I visited a test-service company that runs an indoor sloped sand bin for space customers. They build and rewire most of their own rigs. They need a four-wheeled rover test chassis on airless wire-mesh lunar tires, two a year.

**Tires**
- They must match the single-wheel rig: about 810 mm across, 225 mm wide.
- They should sink 30 to 60 mm under 300 N and recover from 900 N knocks.

**Size and mass**
- The raked lanes lie 940 mm apart, centre to centre.
- Limits are 2.2 m long, 1.3 m wide and 1.05 m high with covers shut.
- Total mass is at most 160 kg, including 10 kg of payload on four M6 screws, 120 x 100 mm.

**Driving**
- Climb 15° in sand, pull 500 N on level sand, wheel speed 5 rpm.
- Turn on the spot in sand; wide turns will do on the workshop floor.
- Keep all wheels down with one 200 mm higher than its partner. On raked lanes they also want the chassis rigid.
- They calculate slip, so log each wheel's angle within 0.25°, and its motor current.

**Power and safety**
- 48 V, 500 W, for two hours. The charger lead has an M12 T-coded plug, and batteries stay aboard.
- Stop by radio and by a button to IEC 60947-5-1. Without power it must hold on the slope.

**Surroundings**
- Fine dry dust must stay out of drives, bearings and electrics.
- The tow line runs 200 to 300 mm up. Their clamps fit 40 mm slot-8 profile.

The price aim is 45,000 euros each. Our prototype machining and sheet-metal shop would build it. There is no money for dies or moulds, and the deburring drum takes only stiff pieces up to 300 mm.

---

**1. What the sand asks of a wheel**

At 160 kg the weight is 1,570 N, or 392 N a wheel on average. With a wheel radius of 0.405 m:
- Climbing 15°: 1,570 x sin 15° x 0.405 / 4 = 41 N m a wheel, plus rolling resistance.
- Pulling 500 N on the level: 500 x 0.405 / 4 = 51 N m, plus rolling resistance.
- Turning on the spot, if sand drags sideways with 0.6 of the weight: 0.6 x 1,570 x 0.58 / (4 x 0.47) x 0.405 = 118 N m, plus rolling resistance.

The turn sets the peak torque, the pull the continuous torque.

**2. Two halves that roll against each other**

A rigid frame would lift a wheel on a 200 mm step, because the tires give only some 40 mm. Four sprung arms would cope, but need four sets of pivots and springs. One lengthwise pivot between a front and a rear half does it: at ±15°, 940 x sin 15° = 243 mm between the wheels of an axle.

A hollow 40 mm shaft of 42CrMo4 runs in two 32008 taper roller bearings. If all 160 kg hung midway along the wheelbase, bending would be 1,570 x 1.16 / 4 = 455 N m. On the shaft's 39/25 mm waist that is at most 94 MPa, low for tempered steel.

Two lugs meet two of four polyurethane buffers at each end of travel. Half of 130 kg on one wheel gives 640 N x 0.47 m = 300 N m, so 2.1 kN on each buffer at 70 mm radius. For rigid runs, an M16 cone-point screw enters a seat in the shaft.

**3. A square tube as the spine**

Wheelbase is 1,160 mm. With 810 mm tires that makes 1,970 mm, which leaves room for a hitch within 2.2 m.

Both halves are 150 x 150 x 5 mm tube in 6061. A welded ladder frame would need a jig and straightening; tube gives flat faces for everything that bolts on. At 455 N m the worst pierced section sees about 4.5 MPa, so large access holes cost little strength. The 5 mm wall takes M5 threads and rivet nuts. The buffers reach 67 mm sideways from the pivot axis and stay within the tube's outline.

**4. Motors inboard, in open axles**

The 1.3 m limit leaves only 67 mm outside each tire, so the motors point inward. Each axle is two 8 mm plates above and below the beam, 20 mm end plates, and bent webs on one side. The other side stays open for tools. From each motor's plug to the beam there are 47 mm, enough to bend a 6.2 mm lead.

One motor a side with chains would save two drives, but chains would run in dust and hide each wheel's own torque. Steered wheels would add four pivots and actuators. Four fixed, separately driven wheels steer by skidding.

**5. A 500:1 drive with little play**

Wheel angle is read on the motor shaft, so play behind it becomes a measuring error. A multi-stage planetary gearbox is cheaper but could use up the 0.25° by itself. I use a 5:1 planetary stage and then a size 25 strain-wave set of 100:1, which divides the first stage's play by 100.

- Motor at its 4 A limit: 0.38 N m x 500 x 0.66 = 125 N m peak. The strain-wave set is rated for 67 N m continuously.
- Speed: 2,500 rpm / 500 = 5 rpm.
- Brake: 0.5 N m x 500 = 250 N m at the wheel, against 41 N m on the slope.
- Wheel bearing: a side force equal to the 392 N wheel load gives 159 N m, and the wheel load itself, 23.5 mm outside the bearing's middle, 9 N m more. On an 85 mm roller circle the static load is 2 x 168 / 0.085 + 392 + 0.44 x 392 = 4.5 kN. The crossed roller bearing holds 29.5 kN static.

A lip seal behind a narrow gap and O-rings at the covers keep dust out.

**6. A woven tire with a second spring inside**

The carcass has 200 strands of spring-steel wire each way, 1.1 mm thick. Finer wire would mean more strands to weave by hand. Openings on the crown are 2π x 404 / 200 x sin 45° - 1.1 = 7.9 mm.

Wire loops sit in notched rings between spun rims. At peak torque each of the 200 notches passes 125 / 0.1905 / 200 = 3.3 N. Two rows of 50 titanium strips, 0.5 mm thick, form the tread. Inside, 20 spring-steel hoops and a 660 mm titanium ring catch hard knocks.

**7. Power in front, electronics behind**

Two 24 V, 30 Ah packs give 1,440 Wh, or 2.9 h at 500 W. They stand in a gasketed box over the front axle. The panel stands 338 mm high with its feet. On top of that box it would reach 1,246 mm, above the limit, so it stands on the rear beam.

The panel is open, so the customer's staff can reach every plug. The stop button and the radio relay both drop the contactor and a 24 V rail. Without that rail the brakes close and the motor bridges shut.

Eight leads cross the pivot in the shaft's 25 mm bore, seven round one. They reach 11.1 mm from its axis, inside a radius of 12.5 mm. The converter's two leads cross outside, in service loops.

**8. Making two a year**

- Beams, rails, feet: sawn from stock sections. Edges too long for the drum are broken on the router or the mill.
- Axle plates, panel, boxes: laser-cut, and bent where needed. Bends keep their inside radius; the battery box's seams are welded, its lid's corners and the switch box's closed with sealer.
- Tread strips: laser-cut with 3 mm corner radii, then rolled. Raw edges would cut hands, so they are rounded before rolling, by hand as 0.5 mm strip is too limp for the drum; at 400 strips a rover that costs hours.
- Rims, clamp rings, discs: 5052 spun over simple formers, so their walls are even and their corners round.
- Drive housings, covers, shafts: turned. Seats that must run true are cut in one chucking where the tool can reach them.
- Bulkheads: milled to the measured inside of the tube.
- Wires: crimped on a wire bender, zinc plated, baked.
- Gears, bearings, motors, brakes, batteries: catalogue parts.

**9. Assembly and service**

1. Rivet hoops to stop ring and clamp rings, weave the mesh over them, clamp the rims with 32 screws, rivet on the tread.
2. Build each drive from the wheel end inward.
3. Build the pivot, set its bearings, slide both beams over it.
4. Bolt and dowel the axles; slide in the drives.
5. Fit box, panel, tow bar and leads; prove the stop circuit on stands; fit the wheels.

To change a drive, take off the wheel, unplug the motor and undo eight M6 screws. The 99 mm gearbox flange passes out through the end plate's 100 mm bore.

**10. Check against the brief**

- Tire size and lanes: met, about 810 x 225 mm at 940 mm.
- Sink: estimated 40 mm at 300 N; to be tested. Recovery from 900 N: to be tested.
- Size: met, about 1,990 x 1,165 x 940 mm over hitch, tires and antenna, lid shut.
- Mass: planned at 120 kg plus payload. A cautious estimate is 134 kg, so 144 kg loaded; to be weighed.
- Payload screws: met, four M6 at 120 x 100 mm.
- Climb: 41 of 67 N m before rolling resistance; to be tested.
- Pull: 51 of 67 N m before rolling resistance. It needs grip of 0.39 of the weight at 130 kg; to be tested.
- Wheel speed: met, 5 rpm.
- Turn on the spot: 118 of 125 N m at 160 kg before rolling resistance, so short turns only; to be tested. The sideways drag is assumed, so this isn't shown yet: drag and rolling resistance have to be measured in the customer's sand, and above 125 N m the drives need stronger motors. On firm floors it must turn in arcs.
- Uneven ground: met, 243 mm. At 144 kg a knock on the stops rises from 300 to 332 N m; to be tested. Rigid running: the lock is for raked lanes. A hanging wheel would put 332 N m / 0.017 m = 19.5 kN on its point; to be tested, once the stresses in the seat and in the shaft around it are worked out.
- Wheel angle: to be tested. Motor current: to be tested; the servo boards must measure it for their 4 A limit.
- Supply and two hours: met, 2.9 h from nominal capacity. Charging aboard: met, through an M12 T-coded socket on the battery box.
- Holding: met, 250 against 41 N m. Stop by button and radio: to be tested on stands. That the button meets IEC 60947-5-1 isn't shown; its maker must declare it.
- Tow height: met, about 250 mm. The loaded tires lower the hitch by about 40 mm, so one set at 200 mm would end up that much too low; it sits at 290 mm. Its slot-8 bar spans 170 to 630 mm.
- Dust: met by seals at the drives. The pivot's ends are sealed too, but its lock screw's thread opens into the bearing space and still needs a dust cap; to be tested. The switch box opens through a grommet into the battery box, so a bare lid would let dust into both. Its walls end 2 mm under the lid and squeeze a 3 mm foam gasket by 1 mm; sealer closes its corners. At 0.1 N on each millimetre of wall, a 20 mm strip of the 2 mm lid bows 5 x 0.1 x 130^4 / (384 x 70,000 x 13.3) = 0.4 mm between screws, which leaves 0.6 mm of squeeze: met there. Missed at the open panel, which needs regular cleaning. Before release, the panel must get a gasketed housing with a removable cover over each face and sealed entries for the leads, since the beam below is open to dust, the antenna and the braking resistor outside it. How warm the boards then run has to be worked out. The model doesn't have this housing yet.
- Price: not costed; parts and hours must be added up against the 45,000 euros before the first order. Stock tube, spun rims, four equal drives and catalogue gears serve it.

One more weak spot: one converter lead hangs about 110 mm under the beam and can snag. This stays open until it is rerouted over the pivot, like the other one.

design.py (build123d, millimetres) builds the pieces and their assembly, and ends with product, the parts list, where each made piece names the folder of its shop programs. Its other words: bodies: what moves as one, the first standing still; joins: how the copies of a body hold; joints: a tree, each at 0 in the pose drawn; stops: copies that meet at the end of a range; couples: gears, screws, belts and cables; rolls: how it runs on the floor; cables: drawn only; order: each copy with the way it comes from, and how far; show: about six seconds of the product at work; along: threaded on before the wire is fixed; carries: the load of its use; yearly: how many are made in a year; spec: the ratings, loads, sizes and flows of such a product; drives: what moves each axis; tools: tool points with their payload; unit: two parts of one bought reducer or screw. Part 1 of 4:

FILE: design.py
"""Four-wheeled rover test chassis on wire-mesh lunar tires. The box end is the front (-x); the left side is -y."""

from functools import cache
from math import asin, ceil, cos, degrees, hypot, radians, sin, sqrt, tan

from build123d import *


# Screws in tapped holes are set in medium threadlocker, and the ball bearings are sealed (2RS)

# ---- Layout
WHEELBASE = 1160
TRACK = 940
AXLE_Z = 405
CLEAR = {3: 3.4, 4: 4.5, 5: 5.5, 6: 6.6, 8: 9}  # clearance holes, ISO 273 medium
PITCH = {3: 0.5, 4: 0.7, 5: 0.8, 6: 1, 8: 1.25, 12: 1, 16: 1.5, 22: 1.5, 40: 1.5}  # ISO 261, fine from M12
TAP_DEPTH = {3: 8, 4: 10, 5: 12, 6: 16, 8: 15}  # blind threads
HEAD_D = {3: 5.5, 4: 7, 5: 8.5, 6: 10, 8: 13}  # ISO 4762
BUTTON_D = {3: 5.7, 4: 7.6, 5: 9.5, 6: 10.5}  # ISO 7380
SOCKET = {3: 2.5, 4: 3, 5: 4, 6: 5, 8: 6}
SINK_D, SINK_DEPTH = {4: 9, 5: 11.2}, 0.2  # ISO 10642 heads, and how far one lies under a face that seats
LOCK_NUT = {3: (5.5, 2.4, 4), 4: (7, 3.2, 5), 5: (8, 4.7, 6.2), 6: (10, 5.2, 7), 8: (13, 6.8, 9.2)}  # ISO 10511: flats, hexagon, height
RIVET_NUT = {6: (9, 12, 14.5), 8: (11, 14, 16.5)}  # countersunk, for a 5 mm wall: hole, head, length as set
PRESS_NUT = {5: (6.4, 8.7, 2), 6: (8.7, 11, 4)}  # hole, outside, height
BEND_R = {2: 2, 3: 4, 5: 6.5}  # inside, by thickness
EDGE = 0.5  # lead-in chamfers
SLIP = 0.03  # a spigot under its H7 bore
FINE = 0.005  # an h5 seat in an H6 bore: these centre the strain wave set within 0.03
TIGHT, TAPER_TIGHT = 0.009, 0.03  # an m5 and an n6 seat over its bearing's bore
PIN_TIGHT = 0.04  # a pin pressed into a reamed hole
CORD, GROOVE_DEPTH, GROOVE_W = 2, 1.5, 2.8  # O-rings, ISO 3601-2

# ---- Tire; z is the wheel's axis, z = 0 its middle plane
# It is drawn round, without the flat that its load gives it
TIRE_CENTRE_R = 291  # middle of the carcass's round section
TIRE_SECTION_R = 113  # to the middle of the wires at their crimps
WIRES, WIRE_D = 200, 1.1
PASSES = 4  # one length of wire goes from rim to rim so many times
WIRE_ANGLE = 45  # to the meridian, on the crown
FLOAT = 5
CRIMPS = 7  # from the crown to each rim
BEAD_ROW = 38  # rows of crossings from the crown to where the wires turn down the rim's wall
CRIMP_R = 5.5
ROW_TURN = 180 / WIRES  # round the axle, from one row of crossings to the next
CHEVRONS = 50  # in each of two staggered rows
CHEVRON_W, CHEVRON_T = 18, 0.5
CHEVRON_CORNER_R = 3  # the strip's edges are rounded by hand, and drawn sharp
CHEVRON_ROWS = (0.5, 9.5, 18.5)  # where its crown end, middle and shoulder end lie
CHEVRON_LIFT = (-0.15, 0.3, -0.2)  # over the carcass there, so that it rests on the crimps
RIVET_ROWS = (3, 17)  # each rivet stands in the middle of an 8 mm opening, beside a crimp
TREAD_RIVET_D, TREAD_HOLE, TREAD_HEAD = 4, 4.2, 8
TREAD_GRIP, TREAD_SPREAD = 3, 14  # its tail laps all four wires, wherever it lies in the opening
RIVET_D, RIVET_HOLE, RIVET_HEAD, RIVET_CROWN = 3, 3.1, 6.3, 1.3
HOOPS, HOOP_W, HOOP_T = 20, 16, 1
HOOP_FOOT = (27, 43)  # from and to, along the clamp ring's wall
STOP_RING_R, STOP_RING_W, STOP_RING_LIP, STOP_RING_T = 330, 38, 16, 1
STOP_RING_SWEEP = 360  # closed by a butt weld, so that all the hoops share a blow

# ---- Rim, disc and hub
RIM_T = 1.5
RIM_BORE_R, RIM_FLOOR_R, RIM_WALL_R, RIM_LIP_R = 174, 193, 202, 217
RIM_FILLET = 4
BEAD_RING_T = 1.5  # thinner than the two layers of wire, so that the rim's screws clamp them
BEAD_R, BEAD_RING_R, BEAD_NOTCH_W = 190.5, 194, 7.3  # middle of the wires' loops, and the teeth between them
FLARE_PLAY = 0.5  # from the mesh to each spun flare
RIM_FACE = 2 * RIM_T + BEAD_RING_T
CLAMP_FLOOR_R, CLAMP_WALL_R = 199, 208
RIM_SCREWS, RIM_SCREW_R = 32, 183
DISC_T, DISC_R, DISC_BORE_R = 2, 189, 76.2
DISC_CONE_R = (100, 175)
DISC_Z = 20  # outer face at the hub
HUB_R, HUB_BODY_R, HUB_BOSS_R, HUB_WINDOW_R = 95, 76, 42, 69
HUB_BACK, HUB_FACE = 8, 30
SPOKES, SPOKE_W, WINDOW_FILLET = 8, 5, 4.5
HUB_RING_T, HUB_SCREW_R = 5, 86
FLANGE_R, FLANGE_T, WHEEL_BOLT_R = 36, 5, 27
WHEEL_PILOT_D, WHEEL_PILOT_L = 30, 8  # H7/f7
WHEEL_TURN = {"front": 40, "rear": 15}  # where the spokes stand

# ---- Wheel drive; z runs outward from the outer face of the axle's end plate
DRIVE_Y = 385
WHEEL_Z = TRACK / 2 - DRIVE_Y
GEAR_D, MOTOR_D = 144, 78
END_PLATE_T = 20
DRIVE_PILOT_D, DRIVE_BOLT_R = 100, 62.5
COVER_T, SPIGOT_L = 6, 7
SPLINE_D, SPLINE_W, SPLINE_SCREW_R, SPLINE_SCREWS = 85, 10, 37.5, 12  # strain wave set, size 25
CUP_D, CUP_L, CUP_BOSS_D, CUP_BOSS_T, CUP_BORE, CUP_SCREW_R = 63, 21.8, 40, 5.3, 20, 15
WAVE_D, WAVE_HUB_D, WAVE_L, WAVE_BORE = 60.3, 25.1, 15.2, 11
CUP_ROOM_D, CUP_WASHER_T = 67, 3
SHIM_T = 0.15  # a diamond shim lets the cup's eight screws carry 430 N m
WAVE_Z = 14
SPLINE_Z = WAVE_Z + WAVE_L
CUP_Z = SPLINE_Z + CUP_L
ROLLER_BORE, ROLLER_PITCH_D, ROLLER_D, ROLLER_W = 55, 85, 120, 15  # crossed roller bearing
ROLLER_INNER_R, ROLLER_OUTER_R, ROLLER_SINK_D, ROLLER_SINK = 32.5, 52.5, 9.5, 5.4  # its screws
ROLLER_RELIEF_D = 92
ROLLER_Z = CUP_Z + 3
JOURNAL_Z = ROLLER_Z + ROLLER_W
GEAR_END = JOURNAL_Z + 1 + SPIGOT_L
OUTPUT_Z = WHEEL_Z + HUB_BACK
OUTPUT_SCREW_Z = JOURNAL_Z + 10
OUTPUT_SEAL = (80, 100, 10)  # DIN 3760 AS, greased between its lips
TRACK_HRC, TRACK_SKIN = 50, 1  # a shaft is induction hardened where a seal's lips run
SEAL_BOSS_D, SEAL_Z, SEAL_SCREW_R, DUST_GAP = 110, 88.5, 66, 1
INPUT_BEARING = (15, 19.2, 28, 7)  # 6902: bore, inner ring, outside, width
INPUT_COLLAR_D, INPUT_COLLAR, INPUT_SHOULDER_D = 18, (-7, 2), 24
INPUT_END = -40
CIRCLIP_D, CIRCLIP_W, CIRCLIP_T = 29.4, 1.3, 1.2  # DIN 472 for a bore of 28
KEYS = {4: (10, 2.5), 2: (8, 1.2)}  # DIN 6885 A by width: length, depth in the shaft
GEARBOX_L, GEARBOX_FLANGE_D, GEARBOX_SCREW_R = 56, 99, 44
PILOT_D, PILOT_L = 40, 2  # at both ends of the gearbox, with liquid gasket
MOTOR_Z = -END_PLATE_T - GEARBOX_L
MOTOR_BEARING = (10, 15.1, 26, 8)  # 6000
MOTOR_COLLAR_D, MOTOR_COLLAR, MOTOR_SHOULDER_D = 13, (-123, -86), 21
PRELOAD_BORE, PRELOAD_D, PRELOAD_T, PRELOAD_H, PRELOAD_WAVES = 21.4, 25.6, 0.3, 1.4, 3  # wave washer as fitted, 3.2 high when free
STATOR_D, STATOR_BORE, STATOR_L, WINDING_D, WINDING_L = 50, 35, 14, 46.8, 4
STATOR_Z, STATOR_SHOULDER_D, BOND = -92, 48.4, 0.05
ROTOR_D, ROTOR_BORE, ROTOR_L, ROTOR_SHOULDER_D = 33.8, 26, 18, 29
ROTOR_Z = STATOR_Z + (ROTOR_L - STATOR_L) / 2
SUN_BORE, SUN_Z = 8, -60
SHIELD_Z, SHIELD_SPIGOT_D = -128, 58
CAP_Z = SHIELD_Z - COVER_T
BRAKE_Z = CAP_Z - COVER_T
BRAKE_D, BRAKE_L, BRAKE_BORE, BRAKE_SCREW_R = 46, 25, 6, 20
ENCODER_D, ENCODER_L, ENCODER_SCREW_R, ENCODER_PLATE_T = 30, 9, 10.5, 3
ENCODER_Z = BRAKE_Z - BRAKE_L - ENCODER_PLATE_T
SHAFT_WAY_D = 12  # through shield and encoder plate
LEAD_R, LEAD_HOLE_R, LEAD_HOLE_D, LEAD_ANGLES = 21, 25, 2.6, (330, 190, 210, 230)  # Hall lead and three phases
LEAD_ROOM = 4  # in front of the shield, where they turn into its holes
TIE_R, TIE_HOLE = 35, 5
CAP_D, CAP_FLANGE_T, CAP_END = 62, 4, -214
COUPLER, COUPLER_R, COUPLER_ANGLES = (7, 12, 11), 19, {"Signal": 330, "Power": 210}  # the cap unplugs from these
SOCKET_X, SOCKET_FLANGE_T, SOCKET_TAIL, PLUG_L = 14, 4, 15, 45  # M12 connectors, IEC 61076-2

# ---- Beams
BEAM, BEAM_WALL, BEAM_Z = 150, 5, 422
BEAM_TOP, BEAM_BOTTOM = BEAM_Z + BEAM / 2, BEAM_Z - BEAM / 2
NOSE_X, FRONT_END_X, REAR_START_X, TAIL_X = -760, 225, 265, 925
LARGE_HOLE_D, LARGE_HOLE_X, LARGE_HOLE_RISE = 75, (-360, -250, -140, 118), 5
PAIR_HOLE_D, PAIR_HOLE_X, PAIR_HOLE_RISE = 36, (-30, 840), 30
SPARE_HOLES = [(-215, 55), (-160, -55), (-115, -55), (-58, 0), (0, -55), (0, 0), (0, 55), (104, -55), (104, 55)]  # x, height over the beam's middle
TUBE_ERROR = 0  # both beams come from one length of tube: its inside is measured, the error is entered here, and then the plates are milled
BULKHEAD = BEAM - 2 * BEAM_WALL + TUBE_ERROR - 0.3
BULKHEAD_T, BULKHEAD_CORNER, BULKHEAD_LEAD, BEAM_CAP_T = 20, 4, 1, 12
BULKHEAD_SIDE_SCREWS, BULKHEAD_TOP_SCREWS = (-55, 0, 55), (-30, 30)
MID_BULKHEAD_X = 42
MID_BULKHEAD_BORE = 80
GROMMET_HOLE, GROMMET_BORE, GROMMET_D, GROMMET_LIP = 30, 23, 34, 2
FEED_GROMMET, TILT_GROMMET_X = (-290, 30), -170
CONVERTER_GROMMET_X = -104
PAYLOAD_X, PAYLOAD_PITCH = -190, (120, 100)  # four M6 screws hold the ballast down
RACK_GROMMET_X, RACK_GROMMET_Y = (360, 465), 52

# ---- Axles; x and z from the wheels' axis
AXLE_W, AXLE_PLATE_T, SPACER_T, SPACER_BORE = 150, 8, 20, 70
AXLE_TOP, AXLE_BOTTOM = BEAM_TOP - AXLE_Z, BEAM_BOTTOM - SPACER_T - AXLE_Z
AXLE_MIDDLE = (AXLE_TOP + AXLE_BOTTOM) / 2
AXLE_BOLT_X, AXLE_BOLT_Y, DOWEL_D, DOWEL_SEAT_D = 50, 48, 8, 7.97
DOWEL_SLOT = (DOWEL_D + 2, DOWEL_D + 0.05)  # one dowel locates a plate; the other clocks it in this slot, whatever their pitch
AXLE_WINDOW, AXLE_WINDOW_R, AXLE_WINDOW_Y = (90, 110), 12, (155, 285)
END_SCREW_X, WEB_SCREW_Z = (-54, -18, 18, 54), (-57, -19, 19, 57)
WEB_T, WEB_H, WEB_FLANGE, WEB_BOLT_X, WEB_BOLT_Z = 3, 150, 40, -102, (-40, 0, 40)

# ---- Roll pivot; its z is the product's x
PIVOT_D, PIVOT_ROOM_D, PIVOT_FLANGE_D, PIVOT_FLANGE_T, PIVOT_SCREW_R = 84, 60, 118, 10, 51
PIVOT_START, PIVOT_END = MID_BULKHEAD_X - 2, FRONT_END_X + PIVOT_FLANGE_T
TAPER_BORE, TAPER_D, TAPER_W, TAPER_CUP_W, TAPER_DEPTH = 40, 68, 19, 14.5, 30  # 32008
PIVOT_SEAL = (50, 72, 8)  # DIN 3760 AS, greased between its lips
SLEEVE_L, RING_NUT_D, RING_NUT_W = 15, 58, 9  # DIN 981 KM8
SLEEVE_Z = PIVOT_START + TAPER_DEPTH - TAPER_W - SLEEVE_L
PIVOT_BORE, PIVOT_WAIST_D, SHAFT_FLANGE_T, SHAFT_SCREW_R, SHAFT_PILOT_L = 25, 39, 15, 33, 10
LOCK_X = LARGE_HOLE_X[-1]  # a key reaches the lock screw through this hole
LOCK_D, LOCK_L, LOCK_TIP_D, LOCK_KEY = 16, 30, 4, 8  # DIN 914
LOCK_CONE_L = (LOCK_D - LOCK_TIP_D) / 2
LOCK_LAND_D, LOCK_LAND_L, LOCK_TRAVEL = 42, 30, 7.5
LOCK_HOLE_D, LOCK_SEAT_D = 6, 15  # the point finds its 90 degree seat from 12 degrees aside, and sits without play
LOCK_HOLE_DEPTH = 6  # blind, with a flat floor: the cable bore is shut off from the bearings
LOCK_TURN, LOCK_OUT = (360 * travel / PITCH[LOCK_D] for travel in (LOCK_TRAVEL, -LOCK_L / 2))  # home, and off its thread
PIVOT_RANGE = 15
BUFFER_R, BUFFER_ANGLE, BUFFER_D, BUFFER_BORE, BUFFER_L = 70, 55, 20, 11.5, 36  # two buffers at a time take a knock of 300 N m
STOP_PIN_D, STOP_COLLAR_D, STOP_COLLAR_T = 12, 16, 2
LUG_T, LUG_DEPTHS, LUG_SCREW_Y = 25, (50, 69), 17

# ---- Test bar: 40 mm profile, slot 8
BAR, BAR_Z, BAR_CORNER_R, BAR_CORE_D, BAR_VOID_D = 40, (170, 630), 4, 6.8, 6
SLOT_W, SLOT_LIP, SLOT_ROOM_W, SLOT_ROOM, SLOT_DEPTH = 8.2, 4.3, 20, 7, 12.2
BAR_SCREW_Z, HITCH_Z = 40, 290  # the loaded tires lower the hitch by about 40

# ---- Battery box; from the middle of its underside
BOX_X, BOX_Z = -560, 672
BOX_L, BOX_W, BOX_H, BOX_T, BOX_LIP = 380, 540, 208, 2, 18
GASKET_T, GASKET_W, LID_GAP = 5, 8, 3.4  # two flat rims squeeze the foam by a third, with 130 N on each latch
LID_H, LID_AJAR = 25, 5
HINGE_Y, HINGE_L, HINGE_T, HINGE_BARREL, HINGE_PITCH = (-210, 0, 210), 50, 6, 13, 30
HINGE_PIN_D, HINGE_SPLIT, HINGE_HOLE, HINGE_SINK = 6, 31, 5.3, 10.6
HINGE_GRIP = HINGE_T + (SINK_D[5] - HINGE_SINK) / 2
HINGE_H = BOX_H + LID_GAP / 2
LATCH_Y, CATCH_H, LATCH_REACH = (-110, 110), BOX_H + LID_GAP + 3, 19.5
LATCH_HOLES, CATCH_HOLES = [(-10, 0), (-28, 0)], [(8, -5.5), (8, 5.5)]
LEVER_PIVOT, BAIL_PIVOT, BAIL_OPEN = (0, 0, 7), (-6, 0, 5), 60
HANDLE_H, HANDLE_PITCH, HANDLE_W, HANDLE_T, HANDLE_CAP = 180, 235, 20, 3, (50, 44, 8)
HANDLE_RIVET_PITCH = 165
STOP_BUTTON_AT, STOP_BUTTON_HOLE = (-180, 43), 22.3  # IEC 60947-5-1
ISOLATOR_AT, ISOLATOR_HOLE, ISOLATOR_SCREWS = (-200, 123), 40, [(-22, -22), (22, 22)]
FUSE_AT, FUSE_SCREWS = (-40, 123), [(0, -33), (0, 33)]
CHARGE_AT = (60, 123)
BATTERY, BATTERY_Y, BATTERY_POSTS = (181, 167, 170), 130, [(-65, -55), (-65, 55)]
TRAY, TRAY_T, TRAY_PLAY = (270, 470), 6, 0.6
STRAP_W, STRAP_FOOT, STRAP_BOLT_X = 40, 34, 115
STRAP_SLEEVE = (6.4, 12, TRAY_T)  # it takes the screw's force past the plastic tray
PAD_L, PAD_X, PAD_T, PAD_SQUEEZE = 30, 74, GASKET_T, 1.5  # close to the strap's legs, where it is stiff
ANGLE, ANGLE_T, ANGLE_GAUGE = 30, 3, 18  # equal angle; bolts from its heel
RAIL_L, RAIL_BOLT_Y, BOX_BOLT_Y = 520, (-100, -35, 35, 100), 244
RAIL_X = STRAP_BOLT_X + ANGLE_GAUGE
PEDESTAL_T, PEDESTAL_W, PEDESTAL_FOOT, PEDESTAL_BOLT = 5, 240, 46, (32, 45)
PEDESTAL_H = BOX_Z - BEAM_TOP - 2
HEXAGON_STANDOFF_M = 4  # thread, major diameter
HEXAGON_STANDOFF_L = 40  # length
HEXAGON_STANDOFF_AF = 7  # width across flats
HEXAGON_STANDOFF_DEPTH = 10  # thread depth from each end; half of L where it runs right through
SWITCH_BOX, SWITCH_BOX_AT, POST_L = (145, 155), (178, 85), HEXAGON_STANDOFF_L
SWITCH_GASKET_T, SWITCH_GASKET_W = 2, 6  # as fitted; the foam is 3 thick when free
SWITCH_POSTS = [(x, y) for x in (-60, 60) for y in (-65, 65)]  # x up, y to the left
SWITCH_GROMMET, CONTACTOR_AT, CONTACTOR_PITCH, MINUS_POST_AT = (40, -28), (5, 28), 58, (-15, -22)
GLAND_PITCH, GLAND_Z, GLAND_HOLE = 31, 27, 16.3  # M16; the last has an insert for two leads
GLAND_Y = [GLAND_PITCH * (1.5 - k) for k in range(4)]

# ---- Units on and under the front beam
CONVERTER_X, CONVERTER, CONVERTER_FOOT_T = 22, (215, 110, 98), 3
CONVERTER_SCREWS = [(x, y) for x in (-95, 95) for y in (-63, 63)]
TILT_X, TILT_HOUSING, TILT_ROOM, TILT_CORNER_R = 10, (84, 80, 27), (76, 56, 24), 7
TILT_SCREWS, TILT_SENSOR_SCREWS, TILT_NOTCH = [(x, y) for x in (-26, 26) for y in (-34, 34)], [(0, -20), (0, 20)], (8, 12)

# ---- Electronics panel; x and z of the product
PANEL_X, PANEL_TOP, PANEL_T, PANEL_NOTCH = (272, 580), 835, 4, 20
FOOT_X, FOOT_PANEL_BOLTS, FOOT_BEAM_BOLTS = (292, 502), (-60, 0, 60), (-90, -30, 30, 90)
FOOT_MIDDLE, FOOT_L = sum(FOOT_X) / 2, FOOT_X[1] - FOOT_X[0]
BOARD_T, BOARD_INSET, BOARD_HOLE, BOARD_CORNER_R = 1.6, 5, 3.2, 3
STANDOFF_D, STANDOFF_L = 4.2, 16
SERVO_BOARD, SERVO_X, SERVO_Z = (130, 90), {"front": 350, "rear": 495}, {"left": 770, "right": 660}
POWER_BOARD, POWER_BOARD_AT = (270, 60), (422, 568)
CONTROL_BOARD, CONTROL_BOARD_AT = (130, 80), (450, 785)
PLUG_H = 22
SERVO_PLUGS = {"J1": (6, -36, -35), "J2": (5, 0, -35), "J3": (8, 36, -35)}  # ways, x, y
# On one board, plugs of different use differ in their ways
POWER_PLUGS = {"J1": (2, 114, -16), "J2": (4, -46, -14), "J3": (3, 43, -13), "J4": (6, 104, 18), "J5": (6, 66, 18), "J6": (6, -66, 18), "J7": (6, -104, 18), "J8": (6, -104, -14)}
CONTROL_PLUGS = {"J1": (6, 38, -30), "J2": (3, -44, -30), "J3": (5, 5, -30), "J4": (4, -22, -30)}
PLUG_PITCH = {2: 7.62, 3: 5.08, 4: 3.81, 5: 5.08, 6: 5.08, 8: 3.81}
RADIO, RADIO_AT, RADIO_SCREWS, ANTENNA_X, ANTENNA_L = (44, 80, 24), (558, 840), [(-12, -20), (12, -20)], -12, 58
JUNCTION, JUNCTION_AT, JUNCTION_SCREWS, JUNCTION_POLE = (45, 50, 24), (345, 822), [(-10, 0), (10, 0)], 13
RESISTOR, RESISTOR_AT, RESISTOR_BASE = (72, 125, 30), (314, 685), 4
RESISTOR_SCREWS = [(x, y) for x in (-28, 28) for y in (-56, 56)]
DRIVE_LEAD_D, SUPPLY_LEAD_D, SIGNAL_LEAD_D = 6.2, 6, 4  # four, two and two fill a clip
CLIPS = {8: (10, 1.2, 4.4), 12: (10, 1.2, 4.4), 15: (12, 1.4, 5.3)}  # P-clips by bore: width, thickness, screw hole
CLIP_Z, CLIP_LEG, CLIP_WASHER = 531.5, 8, (4.3, 9, 0.8)  # ISO 7089


# ======== Helpers
UP = (Align.CENTER, Align.CENTER, Align.MIN)
DOWN = (Align.CENTER, Align.CENTER, Align.MAX)
X, Y, Z = Vector(1, 0, 0), Vector(0, 1, 0), Vector(0, 0, 1)
FLIP = Rot(180, 0, 0)


def facing(point, way, x_way=None):
    """A place at point whose z points along way."""
    return Plane(point, x_dir=x_way, z_dir=way).location


def point_of(place, *point):
    return (place * Pos(*point)).position


def way_of(place, way):
    return point_of(place, way) - place.position


def circle_of(radius, count, start=0):
    return [(radius * cos(radians(start + 360 * k / count)), radius * sin(radians(start + 360 * k / count))) for k in range(count)]


def on_face(points, z, way=1):
    """Places on a face at height z that looks up (1) or down (-1)."""
    return [Pos(x, y, z) * (Location() if way > 0 else FLIP) for x, y in points]


def around(count, start=0):
    return [Rot(0, 0, start + 360 * k / count) for k in range(count)]


def chamfered(corners):
    """The points of a half section (r, z); a third number chamfers that corner."""
    points = []
    for before, corner, after in zip(corners[-1:] + corners, corners, corners[1:] + corners[:1]):
        here = Vector(corner[:2])
        if len(corner) == 2:
            points.append(here)
        else:
            points += [here + (Vector(other[:2]) - here).normalized() * corner[2] for other in (before, after)]
    return [(p.X, p.Y) for p in points]


def half_section(corners):
    with BuildSketch(Plane.XZ, mode=Mode.PRIVATE) as section:
        Polygon(*chamfered(corners), align=None)
    return section.sketch


def spun_section(points, thickness):
    """A spun wall whose inside runs through points, from the clamped face outward."""
    with BuildSketch(Plane.XZ, mode=Mode.PRIVATE) as section:
        with BuildLine():
            FilletPolyline(*points, radius=RIM_FILLET)
            offset(amount=thickness, side=Side.RIGHT, kind=Kind.INTERSECTION)
        make_face()
    return section.sketch


def bent_section(points, thickness, plane=Plane.XZ):
    """Bent sheet whose middle runs through points."""
    with BuildSketch(plane, mode=Mode.PRIVATE) as section:
        with BuildLine():
            middle = FilletPolyline(*points, radius=BEND_R[thickness] + thickness / 2, mode=Mode.PRIVATE)
            for side, end in ((Side.LEFT, 0), (Side.RIGHT, 1)):
                add(middle.offset_2d(thickness / 2, side=side, closed=False))
                across = (middle % end).rotate(Axis.Z, 90) * thickness / 2
                Line(middle @ end - across, middle @ end + across)
        make_face()
    return section.sketch


def turned(start, outside, inside=()):
    """The corners of a turned piece from its steps (diameter, up to z, chamfer if not the usual); outer corners are chamfered."""
    def corners(steps, sign):
        found, z = [], start
        radii = [-sign * 1e3, *(step[0] / 2 for step in steps), -sign * 1e3]
        for k, (d, to, *lead) in enumerate(steps):
            for at, neighbour in ((z, radii[k]), (to, radii[k + 2])):
                proud = sign * (d / 2 - neighbour)
                found.append((d / 2, at, min(*(lead or [EDGE]), proud / 2)) if proud > 0 else (d / 2, at))
            z = to
        return found
    return corners(outside, 1) + (corners(inside, -1)[::-1] or [(0, outside[-1][1]), (0, start)])


def band(d_from, d_to, z, width):
    """The corners of a plain ring or groove."""
    return [(d_from / 2, z), (d_to / 2, z), (d_to / 2, z + width), (d_from / 2, z + width)]


def o_ring_groove(bore, z):
    return band(bore - 2 * GROOVE_DEPTH, bore, z - GROOVE_W / 2, GROOVE_W)


@cache
def tapped(d):
    """The room of a blind tapped hole under z = 0: thread, three pitches of core hole, drill point."""
    depth = TAP_DEPTH[d]
    core, floor = (d - PITCH[d]) / 2, -depth - 3 * PITCH[d]
    with BuildPart(mode=Mode.PRIVATE) as room:
        revolve(half_section([(0, 0), (0, floor - core * tan(radians(20))), (core, floor), (core, -depth), (d / 2, -depth), (d / 2, 0)]), Axis.Z)
    return room.part


def key_seat(shaft_d, width, z):
    """The floor of a keyway that opens toward -y."""
    return facing((0, KEYS[width][1] - shaft_d / 2, z), -Y, Z)


def round_part(corners):
    with BuildPart() as part:
        revolve(half_section(corners), Axis.Z)
    return part.part


# ======== Tire
def row_angle(row, steps=30):
    """Degrees of the section from the crown to a row of crossings: the mesh closes like a pantograph toward the rim."""
    spread = sin(radians(WIRE_ANGLE)) / (TIRE_CENTRE_R + TIRE_SECTION_R)
    step, angle = row * ROW_TURN / spread / TIRE_SECTION_R / steps, 0
    for _ in range(steps):
        angle += step * cos(asin(spread * (TIRE_CENTRE_R + TIRE_SECTION_R * cos(radians(angle + step / 2)))))
    return angle


def in_section(row, height=0):
    """Where a row lies in the plane xz, height above the middle of the crimps."""
    return X * TIRE_CENTRE_R + (X * (TIRE_SECTION_R + height)).rotate(Axis.Y, -row_angle(row))


def on_carcass(row, height=0):
    return in_section(row, height).rotate(Axis.Z, row * ROW_TURN)


def crimp_rows(layer):
    """Where a wire changes from over to under or back. In the rims, layer 0 lies outside and layer 1 inside."""
    return [FLOAT // 2 + FLOAT * k + (CRIMPS - k + layer) % 2 for k in range(CRIMPS)]


def flare_z(r, depth):
    """Height at radius r of the 45 degree flare that lies depth outside the outer wires."""
    last = in_section(crimp_rows(0)[-1])
    return last.Z + r - last.X + sqrt(2) * depth


def wire_pass(layer):
    """The corners of a wire from heel to heel: it is woven over the carcass, and goes down between the walls of rim and clamp ring."""
    off_wall = RIM_T + FLARE_PLAY + (layer + 0.5) * WIRE_D
    knee = Vector(RIM_WALL_R + off_wall, 0, flare_z(RIM_WALL_R + off_wall, -layer * WIRE_D))
    heel = Vector(RIM_FLOOR_R + off_wall, 0, RIM_FACE / 2 + (0.5 - layer) * WIRE_D)
    half = [*map(on_carcass, crimp_rows(layer)), *(p.rotate(Axis.Z, BEAD_ROW * ROW_TURN) for p in (knee, heel))]
    hand = 1 - 2 * layer
    return [Vector(p.X, side * hand * p.Y, side * p.Z) for side in (-1, 1) for p in half[::side]]


def wire_path(layer):
    """A wire's whole way, to and fro over the tire. From each heel it heads for the axle, and turns back under the rim's floor."""
    def tip(heel):
        return Vector(heel.X, heel.Y).normalized() * BEAD_R + Z * heel.Z
    points = []
    for k in range(PASSES):
        points += [p.rotate(Axis.Z, (2 * k + 1) * ROW_TURN) for p in wire_pass(layer)[::-1 if k % 2 else 1]]
        points.append(Z * points[-1].Z)
    return [tip(points[0]), *points[:-1], tip(points[-2])]


def wire_bend_r(angle):
    return CRIMP_R if angle < 90 else BEAD_R * tan(radians(ROW_TURN))


def wire_bend(before, corner, after):
    """A crimp stays one corner; a sharper bend follows its radius."""
    come, go = (corner - before).normalized(), (after - corner).normalized()
    angle = come.get_angle(go)
    if angle < 30:
        return [corner]
    reach, chords = wire_bend_r(angle) * tan(radians(angle / 2)), ceil(angle / 30)
    bend = Edge.make_tangent_arc(corner - come * reach, come, corner + go * reach)
    return [bend @ (k / chords) for k in range(chords + 1)]


def mesh_wire(layer):
    path = wire_path(layer)
    points = [path[0], *(p for corners in zip(path, path[1:], path[2:]) for p in wire_bend(*corners)), path[-1]]
    with BuildPart() as wire:
        with BuildLine():
            Polyline(*points)
        with BuildSketch(Plane(points[0], z_dir=points[1] - points[0])):
            Circle(WIRE_D / 2)
        sweep(transition=Transition.RIGHT)
    return wire.part


def make_outer_mesh_wire():
    return mesh_wire(0)


def make_inner_mesh_wire():
    return mesh_wire(1)


@cache
def chevron_roll():
    """The cylinder that a strip is rolled to, so that it lies along the wires: its plane (x through the strip's middle), its radius, and the strip's ends in that plane."""
    points = [on_carcass(row, WIRE_D / 2 + lift) for row, lift in zip(CHEVRON_ROWS, CHEVRON_LIFT)]
    first, last = (on_carcass(row, 1) - on_carcass(row) for row in RIVET_ROWS)
    axis = first.cross(last).normalized()
    arc = Edge.make_three_point_arc(*(p - axis * (p - points[1]).dot(axis) for p in points))
    plane = Plane(arc.arc_center, x_dir=arc @ 0.5 - arc.arc_center, z_dir=axis)
    return plane, arc.radius, [plane.to_local_coords(p) for p in points[::2]]


def chevron_corners():
    """The strip's outline seen square to its middle: across and along the roll's axis."""
    start, end = chevron_roll()[2]
    half = CHEVRON_W / 2 * hypot(end.Y - start.Y, end.Z - start.Z) / (end.Y - start.Y)
    return [(start.Y, start.Z - half), (end.Y, end.Z - half), (end.Y, end.Z + half), (start.Y, start.Z + half)]


@cache
def chevron_rivets(side=1):
    """Where a strip's rivets stand, each with a wire on all four sides."""
    plane, radius, _ = chevron_roll()
    places = []
    for row in RIVET_ROWS:
        spot = plane.to_local_coords(on_carcass(row))
        out = Vector(spot.X, spot.Y).normalized()
        head, above = (plane.from_local_coords(out * (radius + CHEVRON_T + h) + Z * spot.Z) for h in (0, 1))
        head, above = (Vector(p.X, p.Y, side * p.Z) for p in (head, above))
        places.append(facing(head, above - head))
    return places


def make_left_chevron():
    plane, radius, _ = chevron_roll()
    with BuildPart() as strip:
        with BuildSketch(Plane(plane.origin, x_dir=-plane.x_dir, z_dir=plane.z_dir)):
            Circle(radius + CHEVRON_T)
            Circle(radius, mode=Mode.SUBTRACT)
        extrude(amount=TIRE_SECTION_R, both=True)
        with BuildSketch(Plane(plane.origin, x_dir=plane.y_dir, z_dir=plane.x_dir)) as outline:
            Polygon(*chevron_corners(), align=None)
            fillet(outline.vertices(), CHEVRON_CORNER_R)
        extrude(amount=2 * radius, mode=Mode.INTERSECT)
        with Locations(*chevron_rivets()):
            Hole(TREAD_HOLE / 2, 2)
    return strip.part


def make_right_chevron():
    with BuildPart() as strip:
        add(make_left_chevron())
        mirror(about=Plane.XY, mode=Mode.REPLACE)
    return strip.part


RIM_PROFILE = [(RIM_BORE_R, RIM_FACE), (RIM_FLOOR_R, RIM_FACE), *((r, flare_z(r, WIRE_D / 2 + FLARE_PLAY + RIM_T)) for r in (RIM_WALL_R, RIM_LIP_R))]
CLAMP_PROFILE = [(RIM_BORE_R, RIM_T), (CLAMP_FLOOR_R, RIM_T), *((r, flare_z(r, -1.5 * WIRE_D - FLARE_PLAY)) for r in (CLAMP_WALL_R, RIM_LIP_R))]
DISC_DEPTH = DISC_Z - DISC_T - RIM_FACE
DISC_PROFILE = [(DISC_BORE_R, DISC_T), (DISC_CONE_R[0], DISC_T), (DISC_CONE_R[1], DISC_T + DISC_DEPTH), (DISC_R, DISC_T + DISC_DEPTH)]
RIM_HOLES = circle_of(RIM_SCREW_R, RIM_SCREWS)
HUB_HOLES = circle_of(HUB_SCREW_R, SPOKES)
WHEEL_BOLTS = circle_of(WHEEL_BOLT_R, SPOKES)
WALL_ALONG = Vector(CLAMP_WALL_R - CLAMP_FLOOR_R, 0, CLAMP_PROFILE[2][1] - RIM_T).normalized()
WALL_OUT = Y.cross(WALL_ALONG)


def on_wall(along, height=0):
    """A point over the outside of the clamp ring's wall."""
    return Vector(CLAMP_FLOOR_R, 0, RIM_T) + WALL_ALONG * along + WALL_OUT * (RIM_T + height)


FOOT_RIVET = facing(on_wall(sum(HOOP_FOOT) / 2, -RIM_T), -WALL_OUT)  # its low head lies toward the wires
CROWN_RIVET = facing((STOP_RING_R + HOOP_T, 0, 0), X)
HOOP_BEND_R = (STOP_RING_R - on_wall(HOOP_FOOT[1], HOOP_T).X) / (1 + WALL_OUT.X)
HOOP_CENTRE = on_wall(HOOP_FOOT[1], HOOP_T + HOOP_BEND_R)


def make_stop_hoop():
    with BuildPart() as hoop:
        with BuildSketch(Plane.XZ):
            with BuildLine():
                for height, top in ((0, STOP_RING_R + HOOP_T), (HOOP_T, STOP_RING_R)):
                    toe, heel = ((p.X, p.Z) for p in (on_wall(along, height) for along in HOOP_FOOT))
                    foot = Line(toe, heel)
                    TangentArc(heel, (top, HOOP_CENTRE.Z), tangent=foot % 1)
                    Line((top, HOOP_CENTRE.Z), (top, 0))
                Line((STOP_RING_R, 0), (STOP_RING_R + HOOP_T, 0))
                Line(*((p.X, p.Z) for p in (on_wall(HOOP_FOOT[0], height) for height in (0, HOOP_T))))
            make_face()
        extrude(amount=HOOP_W / 2, both=True)
        mirror(about=Plane.XY)
        with Locations(FOOT_RIVET, FLIP * FOOT_RIVET, CROWN_RIVET):
            Hole(RIVET_HOLE / 2, 4)
    return hoop.part


def make_stop_ring():
    """A channel rolled with its lips inward; its ends are butt-welded midway between two hoops."""
    with BuildPart() as ring:
        with BuildSketch(Plane.XZ.rotated((0, 0, 180 / HOOPS))):
            with Locations((STOP_RING_R, 0)):
                Rectangle(STOP_RING_LIP, STOP_RING_W, align=(Align.MAX, Align.CENTER))
            with Locations((STOP_RING_R - STOP_RING_T, 0)):
                Rectangle(STOP_RING_LIP, STOP_RING_W - 2 * STOP_RING_T, align=(Align.MAX, Align.CENTER), mode=Mode.SUBTRACT)
        revolve(axis=Axis.Z, revolution_arc=STOP_RING_SWEEP)
        with Locations(*[turn * CROWN_RIVET for turn in around(HOOPS)]):
            Hole(RIVET_HOLE / 2, 4)
    return ring.part


def make_mesh_clamp_ring():
    with BuildPart() as ring:
        revolve(spun_section(CLAMP_PROFILE, RIM_T), Axis.Z)
        with Locations(*RIM_HOLES):
            Hole(CLEAR[4] / 2)
        with Locations(*[turn * FOOT_RIVET for turn in around(HOOPS)]):
            Hole(RIVET_HOLE / 2, 4)
    return ring.part


def make_bead_ring():
    """Each notch takes a loop of both layers: the teeth set the wires' pitch and pass the wheel's torque to them."""
    with BuildPart() as ring:
        with BuildSketch():
            Circle(BEAD_RING_R)
            Circle(RIM_BORE_R, mode=Mode.SUBTRACT)
            with PolarLocations(BEAD_RING_R, WIRES // 2):
                SlotCenterToCenter(2 * (BEAD_RING_R - BEAD_R), BEAD_NOTCH_W, mode=Mode.SUBTRACT)
        extrude(amount=BEAD_RING_T)
        with Locations(*RIM_HOLES):
            Hole(CLEAR[4] / 2)
    return ring.part


def make_rim():
    with BuildPart() as rim:
        revolve(spun_section(RIM_PROFILE, RIM_T), Axis.Z)
        with Locations(*RIM_HOLES):
            Hole(CLEAR[4] / 2)
    return rim.part


def make_wheel_disc():
    """The outer face at the hub lies on z = 0."""
    with BuildPart() as disc:
        revolve(spun_section(DISC_PROFILE, DISC_T), Axis.Z)
        with Locations(*RIM_HOLES):
            Hole(CLEAR[4] / 2)
        with Locations(*HUB_HOLES):
            Hole(CLEAR[6] / 2)
    return disc.part


HUB = turned(HUB_BACK, [(2 * HUB_R, DISC_Z - DISC_T), (2 * HUB_BODY_R, HUB_FACE)], [(WHEEL_PILOT_D, HUB_FACE)])
CENTRE_FLANGE = turned(0, [(2 * FLANGE_R, FLANGE_T)])


def hub_window():
    """The window between the spoke along x and the next."""
    with BuildSketch(mode=Mode.PRIVATE) as window:
        Circle(HUB_WINDOW_R)
        Circle(HUB_BOSS_R, mode=Mode.SUBTRACT)
        for turn, side in ((0, 1), (360 / SPOKES, -1)):
            with Locations(Rot(0, 0, turn) * Pos(0, side * (HUB_R + SPOKE_W / 2))):
                Rectangle(2 * HUB_R, 2 * HUB_R, mode=Mode.INTERSECT)
        fillet(window.vertices(), WINDOW_FILLET)
    return window.sketch


def make_hub():
    window = hub_window()
    with BuildPart() as hub:
        revolve(half_section(HUB), Axis.Z)
        with BuildSketch():
            add([turn * window for turn in around(SPOKES)])
        extrude(amount=HUB_FACE, mode=Mode.SUBTRACT)
        with Locations(*WHEEL_BOLTS):
            Hole(CLEAR[8] / 2)
        with Locations(*HUB_HOLES):
            Hole(6 / 2)  # tapped M6
    return hub.part


def make_hub_ring():
    with BuildPart() as ring:
        with BuildSketch():
            Circle(HUB_R)
            Circle(DISC_BORE_R, mode=Mode.SUBTRACT)
        extrude(amount=HUB_RING_T)
        with Locations(*HUB_HOLES):
            Hole(CLEAR[6] / 2)
    return ring.part


def make_centre_flange():
    with BuildPart() as flange:
        revolve(half_section(CENTRE_FLANGE), Axis.Z)
        with Locations(*WHEEL_BOLTS):
            Hole(CLEAR[8] / 2)
    return flange.part


def make_blind_rivet(grip):
    """ISO 15977, as set; the head stands on z = 0."""
    r = RIVET_D / 2
    with BuildPart() as rivet:
        revolve(half_section([(0, RIVET_CROWN), (0, -grip - RIVET_D), (r, -grip - RIVET_D), (1.5 * r, -grip), (r, -grip), (r, 0), (RIVET_HEAD / 2, 0), (r, RIVET_CROWN)]), Axis.Z)
    return rivet.part


def make_tread_rivet():
    """A load-spreading blind rivet, as set: its body folds out flat behind the mesh."""
    r, grip = TREAD_RIVET_D / 2, TREAD_GRIP
    legs = TREAD_SPREAD / 2
    with BuildPart() as rivet:
        revolve(half_section([(0, RIVET_CROWN), (0, -grip - 2 * r), (r, -grip - 2 * r), (r, -grip - 1.5), (legs - 1, -grip - 1.5),
                              (legs, -grip), (r, -grip), (r, 0), (TREAD_HEAD / 2, 0), (r, RIVET_CROWN)]), Axis.Z)
    return rivet.part


# ======== Wheel drive
DRIVE_BOLTS = circle_of(DRIVE_BOLT_R, 8)
COVER_SCREWS = circle_of(DRIVE_BOLT_R, 2, 22.5)
SPLINE_HOLES = circle_of(SPLINE_SCREW_R, SPLINE_SCREWS)
CUP_HOLES = circle_of(CUP_SCREW_R, 8)
ROLLER_OUTER_HOLES = circle_of(ROLLER_OUTER_R, 8)
ROLLER_INNER_HOLES = circle_of(ROLLER_INNER_R, 8, 22.5)
SEAL_SCREWS = circle_of(SEAL_SCREW_R, 8, 22.5)
GEARBOX_SCREWS = circle_of(GEARBOX_SCREW_R, 4, 22.5)
TIE_SCREWS = circle_of(TIE_R, 4, 45)
BRAKE_SCREWS = circle_of(BRAKE_SCREW_R, 3, 30)
ENCODER_SCREWS = circle_of(ENCODER_SCREW_R, 2, 90)
LEAD_HOLES = [circle_of(LEAD_HOLE_R, 1, angle)[0] for angle in LEAD_ANGLES]
SOCKETS = circle_of(SOCKET_X, 2)
COUPLERS = {kind: Rot(0, 0, angle) * Pos(COUPLER_R, 0, ENCODER_Z) * FLIP for kind, angle in COUPLER_ANGLES.items()}

INPUT_SEATS = (INPUT_COLLAR[0] - INPUT_BEARING[3], INPUT_COLLAR[1] + INPUT_BEARING[3])
MOTOR_SEATS = (MOTOR_COLLAR[0] - MOTOR_BEARING[3], MOTOR_COLLAR[1] + MOTOR_BEARING[3])
INPUT_RING_Z, OUTPUT_RING_Z = COVER_T + SPIGOT_L / 2, GEAR_END - SPIGOT_L / 2
SHIELD_RING_Z = (CAP_Z - COVER_T / 2, SHIELD_Z + COVER_T / 2)
INPUT_KEYS = [key_seat(WAVE_BORE, 4, z) for z in (INPUT_END + 9, WAVE_Z + 7)]
ROTOR_KEYS = [key_seat(SUN_BORE, 2, SUN_Z - 7), key_seat(BRAKE_BORE, 2, BRAKE_Z - 4)]
END_THREAD, END_THREAD_L, END_WASHER = 6, 12, (6.4, 17, 3)  # the nut that holds the wave generator; DIN 7349

GEAR_HOUSING = turned(COVER_T, [(GEAR_D, GEAR_END, 1)], [(SPLINE_D, SPLINE_Z, 1), (CUP_ROOM_D, CUP_Z), (ROLLER_RELIEF_D, ROLLER_Z), (ROLLER_D, GEAR_END, 1)])
SPLINE_SEAT = band(CUP_ROOM_D, SPLINE_D, COVER_T, SPLINE_Z - COVER_T)
SEAL_COVER = turned(GEAR_END - SPIGOT_L, [(ROLLER_D - SLIP, GEAR_END), (GEAR_D, GEAR_END + COVER_T, 1), (SEAL_BOSS_D, OUTPUT_Z - DUST_GAP)],
                    [(OUTPUT_SEAL[1], SEAL_Z, 1), (OUTPUT_SEAL[0] + DUST_GAP, OUTPUT_Z - DUST_GAP)])
SEAL_COVER_GROOVE = o_ring_groove(ROLLER_D, OUTPUT_RING_Z)
INPUT_COVER = turned(-END_PLATE_T, [(DRIVE_PILOT_D - SLIP, 0), (GEAR_D, COVER_T, 1), (SPLINE_D - FINE, COVER_T + SPIGOT_L)],
                     [(PILOT_D, PILOT_L - END_PLATE_T), (INPUT_SHOULDER_D, INPUT_SEATS[0]), (INPUT_BEARING[2], COVER_T + SPIGOT_L)])
INPUT_COVER_GROOVE = o_ring_groove(SPLINE_D, INPUT_RING_Z)
CIRCLIP_GROOVE = band(INPUT_BEARING[2], CIRCLIP_D, INPUT_SEATS[1], CIRCLIP_W)
OUTPUT_SHAFT = turned(CUP_Z - 5, [(CUP_BORE - FINE, CUP_Z + SHIM_T), (CUP_BOSS_D, ROLLER_Z), (ROLLER_BORE - FINE, JOURNAL_Z), (OUTPUT_SEAL[0], OUTPUT_Z, 1.5),
                                  (WHEEL_PILOT_D - SLIP, OUTPUT_Z + WHEEL_PILOT_L, 1)])
INPUT_SHAFT = turned(INPUT_END, [(WAVE_BORE - SLIP, INPUT_SEATS[0] - 2), (INPUT_BEARING[0] + TIGHT, INPUT_COLLAR[0]), (INPUT_COLLAR_D, INPUT_COLLAR[1], 0.3),
                                 (INPUT_BEARING[0] + TIGHT, WAVE_Z), (WAVE_BORE - FINE, SPLINE_Z - 1), (END_THREAD, SPLINE_Z + END_THREAD_L, 0.7)])
INPUT_THREAD_RELIEF = band(END_THREAD - 1.6, END_THREAD, SPLINE_Z - 1, 2)
MOTOR_HOUSING = turned(SHIELD_Z, [(MOTOR_D, MOTOR_Z), (PILOT_D - SLIP, MOTOR_Z + PILOT_L - 0.2)],
                       [(SHIELD_SPIGOT_D, SHIELD_Z + COVER_T + LEAD_ROOM, 1), (STATOR_D + BOND, STATOR_Z), (STATOR_SHOULDER_D, MOTOR_COLLAR[1], 0.2),
                        (MOTOR_BEARING[2], MOTOR_SEATS[1]), (MOTOR_SHOULDER_D, MOTOR_Z + PILOT_L - 0.2)])
MOTOR_SHIELD = turned(BRAKE_Z, [(SHIELD_SPIGOT_D - SLIP, CAP_Z), (MOTOR_D, SHIELD_Z), (SHIELD_SPIGOT_D - SLIP, SHIELD_Z + COVER_T)],
                      [(SHAFT_WAY_D, MOTOR_SEATS[0] - 3), (MOTOR_SHOULDER_D, MOTOR_SEATS[0] - PRELOAD_H), (MOTOR_BEARING[2], SHIELD_Z + COVER_T)])
SHIELD_GROOVES = [o_ring_groove(SHIELD_SPIGOT_D, z) for z in SHIELD_RING_Z]
ROTOR_SHAFT = turned(ENCODER_Z - 7, [(BRAKE_BORE - SLIP / 2, MOTOR_SEATS[0] - 1), (MOTOR_BEARING[0] + TIGHT, MOTOR_COLLAR[0]), (MOTOR_COLLAR_D, ROTOR_Z - ROTOR_L, 0.3),
                                     (ROTOR_BORE - SLIP, ROTOR_Z), (ROTOR_SHOULDER_D, ROTOR_Z + 2.5, 0.3), (MOTOR_COLLAR_D, MOTOR_COLLAR[1], 0.3),
                                     (MOTOR_BEARING[0] + TIGHT, MOTOR_SEATS[1] + 1), (SUN_BORE - SLIP / 2, SUN_Z)])
MOTOR_CAP = turned(CAP_END, [(CAP_D, CAP_Z - CAP_FLANGE_T, 1), (MOTOR_D, CAP_Z)])[:-2] + [
    (SHIELD_SPIGOT_D / 2, CAP_Z, 1), (SHIELD_SPIGOT_D / 2, CAP_END + COVER_T), (0, CAP_END + COVER_T), (0, CAP_END)]


def make_gear_housing():
    with BuildPart() as housing:
        revolve(half_section(GEAR_HOUSING), Axis.Z)
        for d, places in ((6, on_face(DRIVE_BOLTS, COVER_T, -1)), (4, on_face(COVER_SCREWS, COVER_T, -1)), (4, on_face(SPLINE_HOLES, SPLINE_Z, -1)),
                          (5, on_face(ROLLER_OUTER_HOLES, ROLLER_Z)), (4, on_face(SEAL_SCREWS, GEAR_END))):
            add([place * tapped(d) for place in places], mode=Mode.SUBTRACT)
    return housing.part


def make_seal_cover():
    with BuildPart() as cover:
        revolve(half_section(SEAL_COVER), Axis.Z)
        revolve(half_section(SEAL_COVER_GROOVE), Axis.Z, mode=Mode.SUBTRACT)
        with Locations(*on_face(SEAL_SCREWS, GEAR_END)):
            Hole(CLEAR[4] / 2)
    return cover.part


def make_input_cover():
    with BuildPart() as cover:
        revolve(half_section(INPUT_COVER), Axis.Z)
        for groove in (INPUT_COVER_GROOVE, CIRCLIP_GROOVE):
            revolve(half_section(groove), Axis.Z, mode=Mode.SUBTRACT)
        with Locations(*DRIVE_BOLTS):
            Hole(CLEAR[6] / 2)
        with Locations(*on_face(COVER_SCREWS, 0, -1)):
            CounterSinkHole(CLEAR[4] / 2, SINK_D[4] / 2 + SINK_DEPTH, counter_sink_angle=90)
        add([place * tapped(5) for place in on_face(GEARBOX_SCREWS, -END_PLATE_T, -1)], mode=Mode.SUBTRACT)
    return cover.part


def make_output_shaft():
    with BuildPart() as shaft:
        revolve(half_section(OUTPUT_SHAFT), Axis.Z)
        with Locations(*on_face(ROLLER_INNER_HOLES, OUTPUT_Z)):
            CounterBoreHole(CLEAR[5] / 2, ROLLER_SINK_D / 2, OUTPUT_Z - OUTPUT_SCREW_Z)
        for d, places in ((8, on_face(WHEEL_BOLTS, OUTPUT_Z)), (4, on_face(CUP_HOLES, CUP_Z + SHIM_T, -1))):
            add([place * tapped(d) for place in places], mode=Mode.SUBTRACT)
    return shaft.part

def make_cup_washer(thickness=CUP_WASHER_T):
    with BuildPart() as washer:
        Cylinder(CUP_BOSS_D / 2, thickness, align=UP)
        Hole(CUP_BORE / 2)
        with Locations(*CUP_HOLES):
            Hole(CLEAR[4] / 2)
    return washer.part


def keyed_shaft(corners, seats, width):
    with BuildPart() as shaft:
        revolve(half_section(corners), Axis.Z)
        with BuildSketch(*seats):
            SlotOverall(KEYS[width][0], width)
        extrude(amount=width, mode=Mode.SUBTRACT)
    return shaft.part


def make_input_shaft():
    with BuildPart() as shaft:
        add(keyed_shaft(INPUT_SHAFT, INPUT_KEYS, 4))
        revolve(half_section(INPUT_THREAD_RELIEF), Axis.Z, mode=Mode.SUBTRACT)
    return shaft.part


def make_rotor_shaft():
    return keyed_shaft(ROTOR_SHAFT, ROTOR_KEYS, 2)


def make_motor_housing():
    with BuildPart() as housing:
        revolve(half_section(MOTOR_HOUSING), Axis.Z)
        with Locations(*on_face(TIE_SCREWS, MOTOR_Z)):
            Hole(TIE_HOLE / 2)
    return housing.part


def make_motor_shield():
    """Steel, because the brake's disc rubs on it."""
    with BuildPart() as shield:
        revolve(half_section(MOTOR_SHIELD), Axis.Z)
        for groove in SHIELD_GROOVES:
            revolve(half_section(groove), Axis.Z, mode=Mode.SUBTRACT)
        for d, points in ((TIE_HOLE, TIE_SCREWS), (LEAD_HOLE_D, LEAD_HOLES)):
            with Locations(*on_face(points, SHIELD_Z)):
                Hole(d / 2)
        add([place * tapped(3) for place in on_face(BRAKE_SCREWS, BRAKE_Z, -1)], mode=Mode.SUBTRACT)
    return shield.part


def make_encoder_plate():
    with BuildPart() as plate:
        Cylinder(BRAKE_D / 2 + 1, ENCODER_PLATE_T, align=UP)
        Hole(SHAFT_WAY_D / 2)
        with Locations(*BRAKE_SCREWS):
            Hole(CLEAR[3] / 2)
        with Locations(*ENCODER_SCREWS):
            Hole(3 / 2)  # tapped M3
    return plate.part


def make_motor_cap():
    with BuildPart() as cap:
        revolve(half_section(MOTOR_CAP), Axis.Z)
        with Locations(*on_face(SOCKETS, CAP_END)):
            Hole(16 / 2)  # tapped M16 x 1.5
        with Locations(*on_face(TIE_SCREWS, CAP_Z)):
            Hole(CLEAR[4] / 2)
    return cap.part


# ======== Beams and axles
def on_beam(face, x, across=0):
    """A place on the outside of a beam; across is y on top and bottom, and the height over the middle on the sides."""
    return facing(Vector(x, 0, BEAM_Z) + face * BEAM / 2 + (Y if face.Z else Z) * across, face, X)


def bulkhead_screws(x, faces=(Y, -Y, Z, -Z)):
    return [on_beam(face, x, across) for face in faces for across in (BULKHEAD_TOP_SCREWS if face.Z else BULKHEAD_SIDE_SCREWS)]


SIDES = (Y, -Y)
PIVOT = facing((0, 0, BEAM_Z), X, Y)
AXLES = {"front": Pos(-WHEELBASE / 2, 0, AXLE_Z) * Rot(0, 0, 180), "rear": Pos(WHEELBASE / 2, 0, AXLE_Z)}
AXLE_BOLTS = [(x, y) for x in (-AXLE_BOLT_X, AXLE_BOLT_X) for y in (-AXLE_BOLT_Y, AXLE_BOLT_Y)]
AXLE_DOWELS = [(0, -AXLE_BOLT_Y), (0, AXLE_BOLT_Y)]
LOCATING_DOWEL, CLOCKING_DOWEL = AXLE_DOWELS
END_SCREWS = [(x, side * (DRIVE_Y - END_PLATE_T / 2)) for side in (-1, 1) for x in END_SCREW_X]
WEB_BOLTS = [facing(Vector(WEB_BOLT_X, 0, AXLE_MIDDLE + z) + side * (BEAM / 2 + WEB_T), side) for side in SIDES for z in WEB_BOLT_Z]
PEDESTAL_BOLTS = [on_beam(Z, BOX_X + end * (RAIL_X + PEDESTAL_BOLT[0]), side * PEDESTAL_BOLT[1]) for end in (-1, 1) for side in (-1, 0, 1)]
PAYLOAD_SCREWS = [on_beam(Z, PAYLOAD_X + end * PAYLOAD_PITCH[0] / 2, side * PAYLOAD_PITCH[1] / 2) for end in (-1, 1) for side in (-1, 1)]
FOOT_BOLTS = [on_beam(Z, FOOT_MIDDLE + x, side * (PANEL_T / 2 + ANGLE_GAUGE)) for side in (-1, 1) for x in FOOT_BEAM_BOLTS]
NOSE_SCREWS, TAIL_SCREWS = bulkhead_screws(NOSE_X + BEAM_CAP_T / 2), bulkhead_screws(TAIL_X - BEAM_CAP_T / 2)
FRONT_PIVOT_SCREWS = bulkhead_screws(MID_BULKHEAD_X + BULKHEAD_T / 2, SIDES) + bulkhead_screws(FRONT_END_X - BULKHEAD_T / 2)
REAR_PIVOT_SCREWS = bulkhead_screws(REAR_START_X + BULKHEAD_T / 2)
FRONT_GROMMETS = [on_beam(Z, *FEED_GROMMET), on_beam(Z, CONVERTER_GROMMET_X), on_beam(-Z, TILT_GROMMET_X), *(on_beam(side, -WHEELBASE / 2, AXLE_Z - BEAM_Z) for side in SIDES)]
REAR_GROMMETS = [*(on_beam(Z, x, side * RACK_GROMMET_Y) for x in RACK_GROMMET_X for side in (-1, 1)), *(on_beam(side, WHEELBASE / 2, AXLE_Z - BEAM_Z) for side in SIDES)]
CONVERTER_PLACE, TILT_PLACE = on_beam(Z, CONVERTER_X), on_beam(-Z, TILT_X)


def through_beam(axle, points):
    return [axle * place for place in on_face(points, AXLE_TOP) + on_face(points, AXLE_TOP - BEAM, -1)]


BEAM_NUTS = {"front": {8: through_beam(AXLES["front"], AXLE_BOLTS), 6: PEDESTAL_BOLTS + PAYLOAD_SCREWS}, "rear": {8: through_beam(AXLES["rear"], AXLE_BOLTS)}}


def beam(start, end, half, holes):
    """Square tube from start to end with the holes for that half's axle and rivet nuts, and others as (diameter, places); those of 4 and 5 are tapped."""
    axle = AXLES[half]
    with BuildPart() as tube:
        with BuildSketch(PIVOT * Pos(0, 0, start)):
            Rectangle(BEAM, BEAM)
            Rectangle(BEAM - 2 * BEAM_WALL, BEAM - 2 * BEAM_WALL, mode=Mode.SUBTRACT)
        extrude(amount=end - start)
        for d, places in [(DOWEL_D, through_beam(axle, [LOCATING_DOWEL])), (5, [axle * place for place in WEB_BOLTS]), *holes]:
            with Locations(*places):
                Hole(d / 2, 2 * BEAM_WALL)
        with BuildSketch(*through_beam(axle, [CLOCKING_DOWEL])):
            SlotOverall(*DOWEL_SLOT, rotation=90)
        extrude(amount=-2 * BEAM_WALL, mode=Mode.SUBTRACT)
        for d, places in BEAM_NUTS[half].items():
            hole, head, _ = RIVET_NUT[d]
            with Locations(*places):
                CounterSinkHole(hole / 2, head / 2, 2 * BEAM_WALL, counter_sink_angle=90)
    return tube.part


def hole_pair(x):
    return [on_beam(side, x, rise) for side in SIDES for rise in (-PAIR_HOLE_RISE, PAIR_HOLE_RISE)]


def make_front_beam():
    return beam(NOSE_X, FRONT_END_X, "front", [
        (LARGE_HOLE_D, [on_beam(side, x, LARGE_HOLE_RISE) for side in SIDES for x in LARGE_HOLE_X]),
        (PAIR_HOLE_D, hole_pair(PAIR_HOLE_X[0])),
        (GROMMET_HOLE, FRONT_GROMMETS),
        (CLEAR[6], NOSE_SCREWS + FRONT_PIVOT_SCREWS + [on_beam(side, *hole) for side in SIDES for hole in SPARE_HOLES]),
        (4, [CONVERTER_PLACE * Pos(p) for p in CONVERTER_SCREWS] + [TILT_PLACE * Pos(p) for p in TILT_SCREWS + TILT_SENSOR_SCREWS]),
    ])


def make_rear_beam():
    return beam(REAR_START_X, TAIL_X, "rear", [
        (PAIR_HOLE_D, hole_pair(PAIR_HOLE_X[1])),
        (GROMMET_HOLE, REAR_GROMMETS),
        (CLEAR[6], REAR_PIVOT_SCREWS + TAIL_SCREWS),
        (5, FOOT_BOLTS),
    ])
